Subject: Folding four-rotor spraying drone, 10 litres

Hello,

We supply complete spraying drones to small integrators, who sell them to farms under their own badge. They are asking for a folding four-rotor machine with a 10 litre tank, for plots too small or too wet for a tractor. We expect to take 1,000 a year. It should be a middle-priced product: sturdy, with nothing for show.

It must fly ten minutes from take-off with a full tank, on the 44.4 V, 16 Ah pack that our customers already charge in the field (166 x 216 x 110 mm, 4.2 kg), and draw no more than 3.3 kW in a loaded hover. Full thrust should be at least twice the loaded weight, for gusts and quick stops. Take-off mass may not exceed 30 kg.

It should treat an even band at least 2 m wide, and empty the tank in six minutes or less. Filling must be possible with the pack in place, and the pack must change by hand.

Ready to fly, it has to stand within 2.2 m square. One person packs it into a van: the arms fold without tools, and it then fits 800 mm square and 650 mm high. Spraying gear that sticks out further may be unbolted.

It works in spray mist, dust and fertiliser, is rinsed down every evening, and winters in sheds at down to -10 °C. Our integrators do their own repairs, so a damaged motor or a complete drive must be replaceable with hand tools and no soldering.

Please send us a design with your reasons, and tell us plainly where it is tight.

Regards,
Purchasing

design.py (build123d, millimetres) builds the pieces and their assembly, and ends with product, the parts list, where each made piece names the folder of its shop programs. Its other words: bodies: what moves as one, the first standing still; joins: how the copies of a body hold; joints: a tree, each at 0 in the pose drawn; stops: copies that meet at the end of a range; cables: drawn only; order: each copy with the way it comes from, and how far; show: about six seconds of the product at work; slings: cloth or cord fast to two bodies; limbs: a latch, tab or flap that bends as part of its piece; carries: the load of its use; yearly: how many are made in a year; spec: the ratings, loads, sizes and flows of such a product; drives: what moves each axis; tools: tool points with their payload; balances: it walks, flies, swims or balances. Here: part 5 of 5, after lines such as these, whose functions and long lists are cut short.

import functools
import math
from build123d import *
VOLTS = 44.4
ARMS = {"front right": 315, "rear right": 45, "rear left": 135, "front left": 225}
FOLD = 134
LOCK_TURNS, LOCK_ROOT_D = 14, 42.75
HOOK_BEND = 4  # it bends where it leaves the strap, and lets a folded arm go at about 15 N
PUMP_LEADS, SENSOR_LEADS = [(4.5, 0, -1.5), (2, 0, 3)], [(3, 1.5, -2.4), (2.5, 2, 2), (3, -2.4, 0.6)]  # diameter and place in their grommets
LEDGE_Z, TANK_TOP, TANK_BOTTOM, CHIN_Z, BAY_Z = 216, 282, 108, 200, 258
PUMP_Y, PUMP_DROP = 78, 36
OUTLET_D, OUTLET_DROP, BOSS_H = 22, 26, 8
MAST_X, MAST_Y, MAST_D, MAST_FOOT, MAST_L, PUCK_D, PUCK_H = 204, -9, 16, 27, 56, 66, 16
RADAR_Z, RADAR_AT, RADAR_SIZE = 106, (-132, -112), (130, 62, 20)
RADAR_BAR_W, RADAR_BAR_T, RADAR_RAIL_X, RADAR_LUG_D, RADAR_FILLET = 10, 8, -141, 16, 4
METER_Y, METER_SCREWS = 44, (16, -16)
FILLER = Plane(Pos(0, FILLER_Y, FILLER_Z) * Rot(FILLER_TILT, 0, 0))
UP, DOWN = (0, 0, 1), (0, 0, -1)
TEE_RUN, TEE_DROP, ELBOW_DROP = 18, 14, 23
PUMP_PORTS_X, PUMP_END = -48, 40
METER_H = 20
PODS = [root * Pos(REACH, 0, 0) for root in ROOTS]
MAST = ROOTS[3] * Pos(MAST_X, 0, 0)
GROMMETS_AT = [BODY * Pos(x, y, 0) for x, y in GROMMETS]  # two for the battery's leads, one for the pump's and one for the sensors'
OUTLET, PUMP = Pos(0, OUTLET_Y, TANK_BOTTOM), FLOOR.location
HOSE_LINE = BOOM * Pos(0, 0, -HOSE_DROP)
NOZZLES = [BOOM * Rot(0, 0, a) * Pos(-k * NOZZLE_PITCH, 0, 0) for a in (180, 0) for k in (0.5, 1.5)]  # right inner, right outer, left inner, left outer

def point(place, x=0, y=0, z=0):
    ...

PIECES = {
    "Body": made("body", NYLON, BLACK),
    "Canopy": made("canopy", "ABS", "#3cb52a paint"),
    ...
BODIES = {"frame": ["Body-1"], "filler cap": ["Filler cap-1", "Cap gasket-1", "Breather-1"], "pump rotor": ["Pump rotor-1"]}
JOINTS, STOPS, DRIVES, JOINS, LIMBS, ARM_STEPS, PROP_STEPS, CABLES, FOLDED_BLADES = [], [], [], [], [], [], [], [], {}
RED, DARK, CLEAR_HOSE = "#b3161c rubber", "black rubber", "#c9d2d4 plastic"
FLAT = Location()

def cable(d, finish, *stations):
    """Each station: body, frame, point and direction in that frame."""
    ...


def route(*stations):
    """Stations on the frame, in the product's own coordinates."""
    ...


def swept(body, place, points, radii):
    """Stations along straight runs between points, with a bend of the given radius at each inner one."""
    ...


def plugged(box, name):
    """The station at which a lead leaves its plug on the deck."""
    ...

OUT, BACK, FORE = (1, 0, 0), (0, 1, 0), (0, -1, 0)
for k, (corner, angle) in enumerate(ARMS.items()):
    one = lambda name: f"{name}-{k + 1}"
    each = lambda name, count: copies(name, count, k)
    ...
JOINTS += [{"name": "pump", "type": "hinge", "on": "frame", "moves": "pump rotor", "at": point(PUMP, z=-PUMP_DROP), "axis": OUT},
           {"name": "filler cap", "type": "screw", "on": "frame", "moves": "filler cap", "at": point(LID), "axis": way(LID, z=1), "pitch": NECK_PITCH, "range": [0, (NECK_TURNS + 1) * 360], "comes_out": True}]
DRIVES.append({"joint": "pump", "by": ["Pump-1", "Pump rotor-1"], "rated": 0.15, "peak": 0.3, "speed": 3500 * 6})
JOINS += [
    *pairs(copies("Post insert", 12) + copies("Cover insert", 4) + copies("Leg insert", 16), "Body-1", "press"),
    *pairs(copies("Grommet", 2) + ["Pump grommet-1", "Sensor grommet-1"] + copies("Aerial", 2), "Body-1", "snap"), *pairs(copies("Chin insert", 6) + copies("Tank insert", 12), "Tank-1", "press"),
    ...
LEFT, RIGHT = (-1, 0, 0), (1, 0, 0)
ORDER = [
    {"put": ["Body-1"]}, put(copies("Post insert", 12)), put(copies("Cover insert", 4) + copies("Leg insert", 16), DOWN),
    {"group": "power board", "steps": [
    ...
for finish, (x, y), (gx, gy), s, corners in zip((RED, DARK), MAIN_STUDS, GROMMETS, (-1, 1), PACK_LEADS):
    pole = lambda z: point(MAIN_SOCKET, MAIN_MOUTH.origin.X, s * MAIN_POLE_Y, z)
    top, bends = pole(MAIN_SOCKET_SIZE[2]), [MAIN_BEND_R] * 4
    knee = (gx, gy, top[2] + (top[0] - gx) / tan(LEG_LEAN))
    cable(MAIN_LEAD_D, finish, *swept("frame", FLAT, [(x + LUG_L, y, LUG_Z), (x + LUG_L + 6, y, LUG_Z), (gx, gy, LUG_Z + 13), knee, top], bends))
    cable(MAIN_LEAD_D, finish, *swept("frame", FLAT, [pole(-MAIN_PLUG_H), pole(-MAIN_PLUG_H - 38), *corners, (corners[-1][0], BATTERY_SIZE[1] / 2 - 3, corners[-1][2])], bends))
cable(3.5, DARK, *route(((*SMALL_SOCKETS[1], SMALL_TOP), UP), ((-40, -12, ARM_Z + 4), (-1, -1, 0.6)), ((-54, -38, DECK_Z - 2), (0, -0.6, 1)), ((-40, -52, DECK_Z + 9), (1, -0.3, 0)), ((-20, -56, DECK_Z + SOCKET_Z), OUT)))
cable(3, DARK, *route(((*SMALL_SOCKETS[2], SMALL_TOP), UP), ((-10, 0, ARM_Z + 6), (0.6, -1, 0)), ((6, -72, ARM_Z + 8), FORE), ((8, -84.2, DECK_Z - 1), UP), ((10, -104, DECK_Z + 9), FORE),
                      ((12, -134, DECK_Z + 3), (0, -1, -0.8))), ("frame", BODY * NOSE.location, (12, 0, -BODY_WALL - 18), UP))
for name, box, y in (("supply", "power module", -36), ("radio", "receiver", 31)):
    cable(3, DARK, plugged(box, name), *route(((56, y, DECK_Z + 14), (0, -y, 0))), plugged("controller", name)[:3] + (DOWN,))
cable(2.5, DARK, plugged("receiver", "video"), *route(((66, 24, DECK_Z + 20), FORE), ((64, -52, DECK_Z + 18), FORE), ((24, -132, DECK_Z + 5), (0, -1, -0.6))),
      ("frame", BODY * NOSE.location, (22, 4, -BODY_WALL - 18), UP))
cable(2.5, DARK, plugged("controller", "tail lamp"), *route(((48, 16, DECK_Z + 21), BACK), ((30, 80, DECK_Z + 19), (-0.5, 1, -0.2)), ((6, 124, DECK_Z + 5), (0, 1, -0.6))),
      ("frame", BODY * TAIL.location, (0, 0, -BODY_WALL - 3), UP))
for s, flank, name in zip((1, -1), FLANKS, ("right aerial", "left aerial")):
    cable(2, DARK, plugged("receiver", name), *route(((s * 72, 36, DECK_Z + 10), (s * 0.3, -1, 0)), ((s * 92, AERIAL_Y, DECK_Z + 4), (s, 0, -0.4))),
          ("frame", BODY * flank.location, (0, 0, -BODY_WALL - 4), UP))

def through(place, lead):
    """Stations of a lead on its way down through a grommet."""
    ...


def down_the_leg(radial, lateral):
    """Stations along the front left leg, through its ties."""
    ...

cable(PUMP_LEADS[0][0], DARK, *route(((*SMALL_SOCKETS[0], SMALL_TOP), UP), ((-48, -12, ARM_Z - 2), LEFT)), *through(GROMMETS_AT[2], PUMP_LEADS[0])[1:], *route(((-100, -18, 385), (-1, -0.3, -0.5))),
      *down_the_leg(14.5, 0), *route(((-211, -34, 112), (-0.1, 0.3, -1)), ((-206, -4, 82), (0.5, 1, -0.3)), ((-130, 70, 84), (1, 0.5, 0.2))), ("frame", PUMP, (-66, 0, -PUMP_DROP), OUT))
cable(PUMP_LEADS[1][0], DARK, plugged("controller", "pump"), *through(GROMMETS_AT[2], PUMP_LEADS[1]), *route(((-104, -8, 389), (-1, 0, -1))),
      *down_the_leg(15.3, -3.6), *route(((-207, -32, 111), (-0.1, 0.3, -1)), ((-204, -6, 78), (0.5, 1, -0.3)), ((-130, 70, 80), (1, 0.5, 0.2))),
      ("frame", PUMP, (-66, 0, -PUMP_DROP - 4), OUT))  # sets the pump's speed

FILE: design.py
cable(SENSOR_LEADS[0][0], DARK, plugged("controller", "radar"), *through(GROMMETS_AT[3], SENSOR_LEADS[0]), *route(((-102, -6, 385), (-1, -0.6, -0.5))),
      *down_the_leg(12.2, 4), *route(((-214, -40, 104), (-0.1, 0, -1)), ((-190, -38, 84), RIGHT), ((-160, -66, 86), FORE), ((-160, RADAR_AT[1] + RADAR_SIZE[1] / 2, 86), FORE)))
cable(SENSOR_LEADS[1][0], DARK, plugged("controller", "flow meter"), *through(GROMMETS_AT[3], SENSOR_LEADS[1]), *route(((-100, 0, 383), (-1, -0.6, -0.5))),
      *down_the_leg(12, -3.8), *route(((-198, -22, 132), (0.2, 1, -0.3)), ((-180, 22, RADAR_Z + 22), (0.7, 1, 0)), ((RADAR_RAIL_X - 13, METER_Y - 10, RADAR_Z + 22), OUT)))
cable(SENSOR_LEADS[2][0], DARK, plugged("controller", "antenna"), *through(GROMMETS_AT[3], SENSOR_LEADS[2]),
      *route(((-104, 8, 393), (-1, -0.2, 0)), ((-146, -50, 420), (-0.2, -1, 0.5))), ("frame", MAST, (-16, -27, 10), UP), ("frame", MAST, (-8, -22, MAST_FOOT + MAST_L), UP))  # satellite antenna

# Liquid: strainer and outlet -> flow meter -> pump -> tee -> two lines -> four nozzles; the pump's bleed hose hangs free.
# With the tips blocked, the bypass valve in the pump's head returns its flow to its inlet.
METER_Z, SUCTION_BENDS, RETURN = RADAR_Z + METER_H, [38] * 3, point(PUMP, PUMP_PORTS_X, 86, -PUMP_DROP)
cable(12, CLEAR_HOSE, *swept("frame", FLAT, [*(point(OUTLET, x, 0, -OUTLET_DROP) for x in (-22, -48)), (RADAR_RAIL_X, -60, METER_Z), (RADAR_RAIL_X, METER_Y - 32, METER_Z)], SUCTION_BENDS))
cable(12, CLEAR_HOSE, *swept("frame", FLAT, [(RADAR_RAIL_X, METER_Y + 32, METER_Z), (RADAR_RAIL_X, RETURN[1], METER_Z), RETURN, point(PUMP, PUMP_PORTS_X, 36, -PUMP_DROP)], SUCTION_BENDS))
cable(8, DARK, ("frame", PUMP, (PUMP_PORTS_X, -36, -PUMP_DROP), FORE), ("frame", PUMP, (PUMP_PORTS_X, -56, -PUMP_DROP), FORE), *route(((-44, -40, 64), (0.1, -1, 0)), ((0, -220, 118), (0, -1, 0.6))),
      ("frame", HOSE_LINE, (0, 30, -ELBOW_DROP), FORE), ("frame", HOSE_LINE, (0, 14, -ELBOW_DROP), FORE))
cable(8, CLEAR_HOSE, ("frame", PUMP, (PUMP_PORTS_X, -18, -PUMP_DROP - 38), DOWN), *route(((-70, 68, 22), (-1, -0.8, -0.3)), ((-128, -90, 36), (0.2, -1, 0)), ((-98, -160, 22), (0.7, -1, -0.2)), ((-57, -207, 10), (1, -1, -0.2))))


def every(joint, value):
    return {f"{corner} {joint}": value for corner in ARMS}


product = {
    "name": "Agricultural spraying quadcopter drone, 10 L",
    "yearly": 1000,  # the frame and its drives, which also go to other integrators
    "pieces": PIECES,
    "bodies": BODIES,
    "joins": JOINS,
    "joints": JOINTS,
    "stops": STOPS,
    "drives": DRIVES,
    "limbs": LIMBS,
    "slings": [["Tether-1", "frame", "filler cap"]],
    "tools": [{"on": "Tank-1", "at": [0, 0, LEDGE_Z], "payload_kg": 10}],  # a full tank: 27 kg at take-off, within the drives' 7 kg a rotor
    "balances": True,
    "carries": [{"on": ["Tank-1"], "newtons": 100}],
    # Rails and leads
    #   44.4 V: battery 16 Ah with its 250 A fuse -> 300 A anti-spark plug -> 25 mm2 leads -> 300 A terminals of the power board, varnished once tight;
    #     74 A in hover with a full tank, 250 A at full thrust, 288 A at the motors' limit for seconds.
    #     Four XT90 outlets, 72 A each at most -> 12 AWG silicone pairs through the arms -> speed controllers, 80 A -> a keyed plug and three 12 AWG phases, and the pod's lamp.
    #     The arms' feeds have no fuses, since one that blew would drop the aircraft; each controller limits its own current.
    #     Three XT30 outlets, fused on the board -> pump (1.5 A), power module (0.4 A), camera and lamps (0.2 A).
    #   5 V, 3 A: power module -> flight controller -> receiver, satellite antenna, radar, flow meter and tail lamp.
    #   Signals: flight controller -> a throttle lead to each speed controller, and a speed lead to the pump.
    #   Stop: the radio disarms the speed controllers, and the plug on the right legs breaks the supply. When the radio link fails, the flight controller lands and disarms them. There is no contactor, brake or encoder.
    "cables": CABLES,
    "order": ORDER,
    "show": [{"move": {**every("rotor", 1800), "pump": 1800}, "seconds": 2.5, "steady": True},
             {"move": {**FOLDED_BLADES, **every("lock", 360 * LOCK_TURNS)}, "seconds": 1},
             {"move": {**every("fold", FOLD), **every("clip", HOOK_BEND)}, "seconds": 1.2}, {"move": every("clip", 0), "seconds": 0.2},
             {"move": every("clip", HOOK_BEND), "seconds": 0.2}, {"move": {**every("fold", 0), **every("clip", 0)}, "seconds": 1.2},
             {"move": {**dict.fromkeys(FOLDED_BLADES, 0), **every("lock", 0)}, "seconds": 1}],
    "spec": {"grams": 16000, "volts": VOLTS, "watts": 3300, "run_hours": 0.17,
             "flows": [{"of": "water", "bar": 0, "in": point(FILLER.location, z=10), "out": point(OUTLET, -20, 0, -OUTLET_DROP), "bore": 3},
                       {"of": "water", "bar": 3, "in": point(HOSE_LINE, 0, 14, -ELBOW_DROP), "out": point(NOZZLES[1], z=-80), "bore": 2.5}],
             "loads": [{"on": f"Motor mount-{k + 1}", "newtons": 150, "way": UP, "at": point(pod)} for k, pod in enumerate(PODS)]},
}
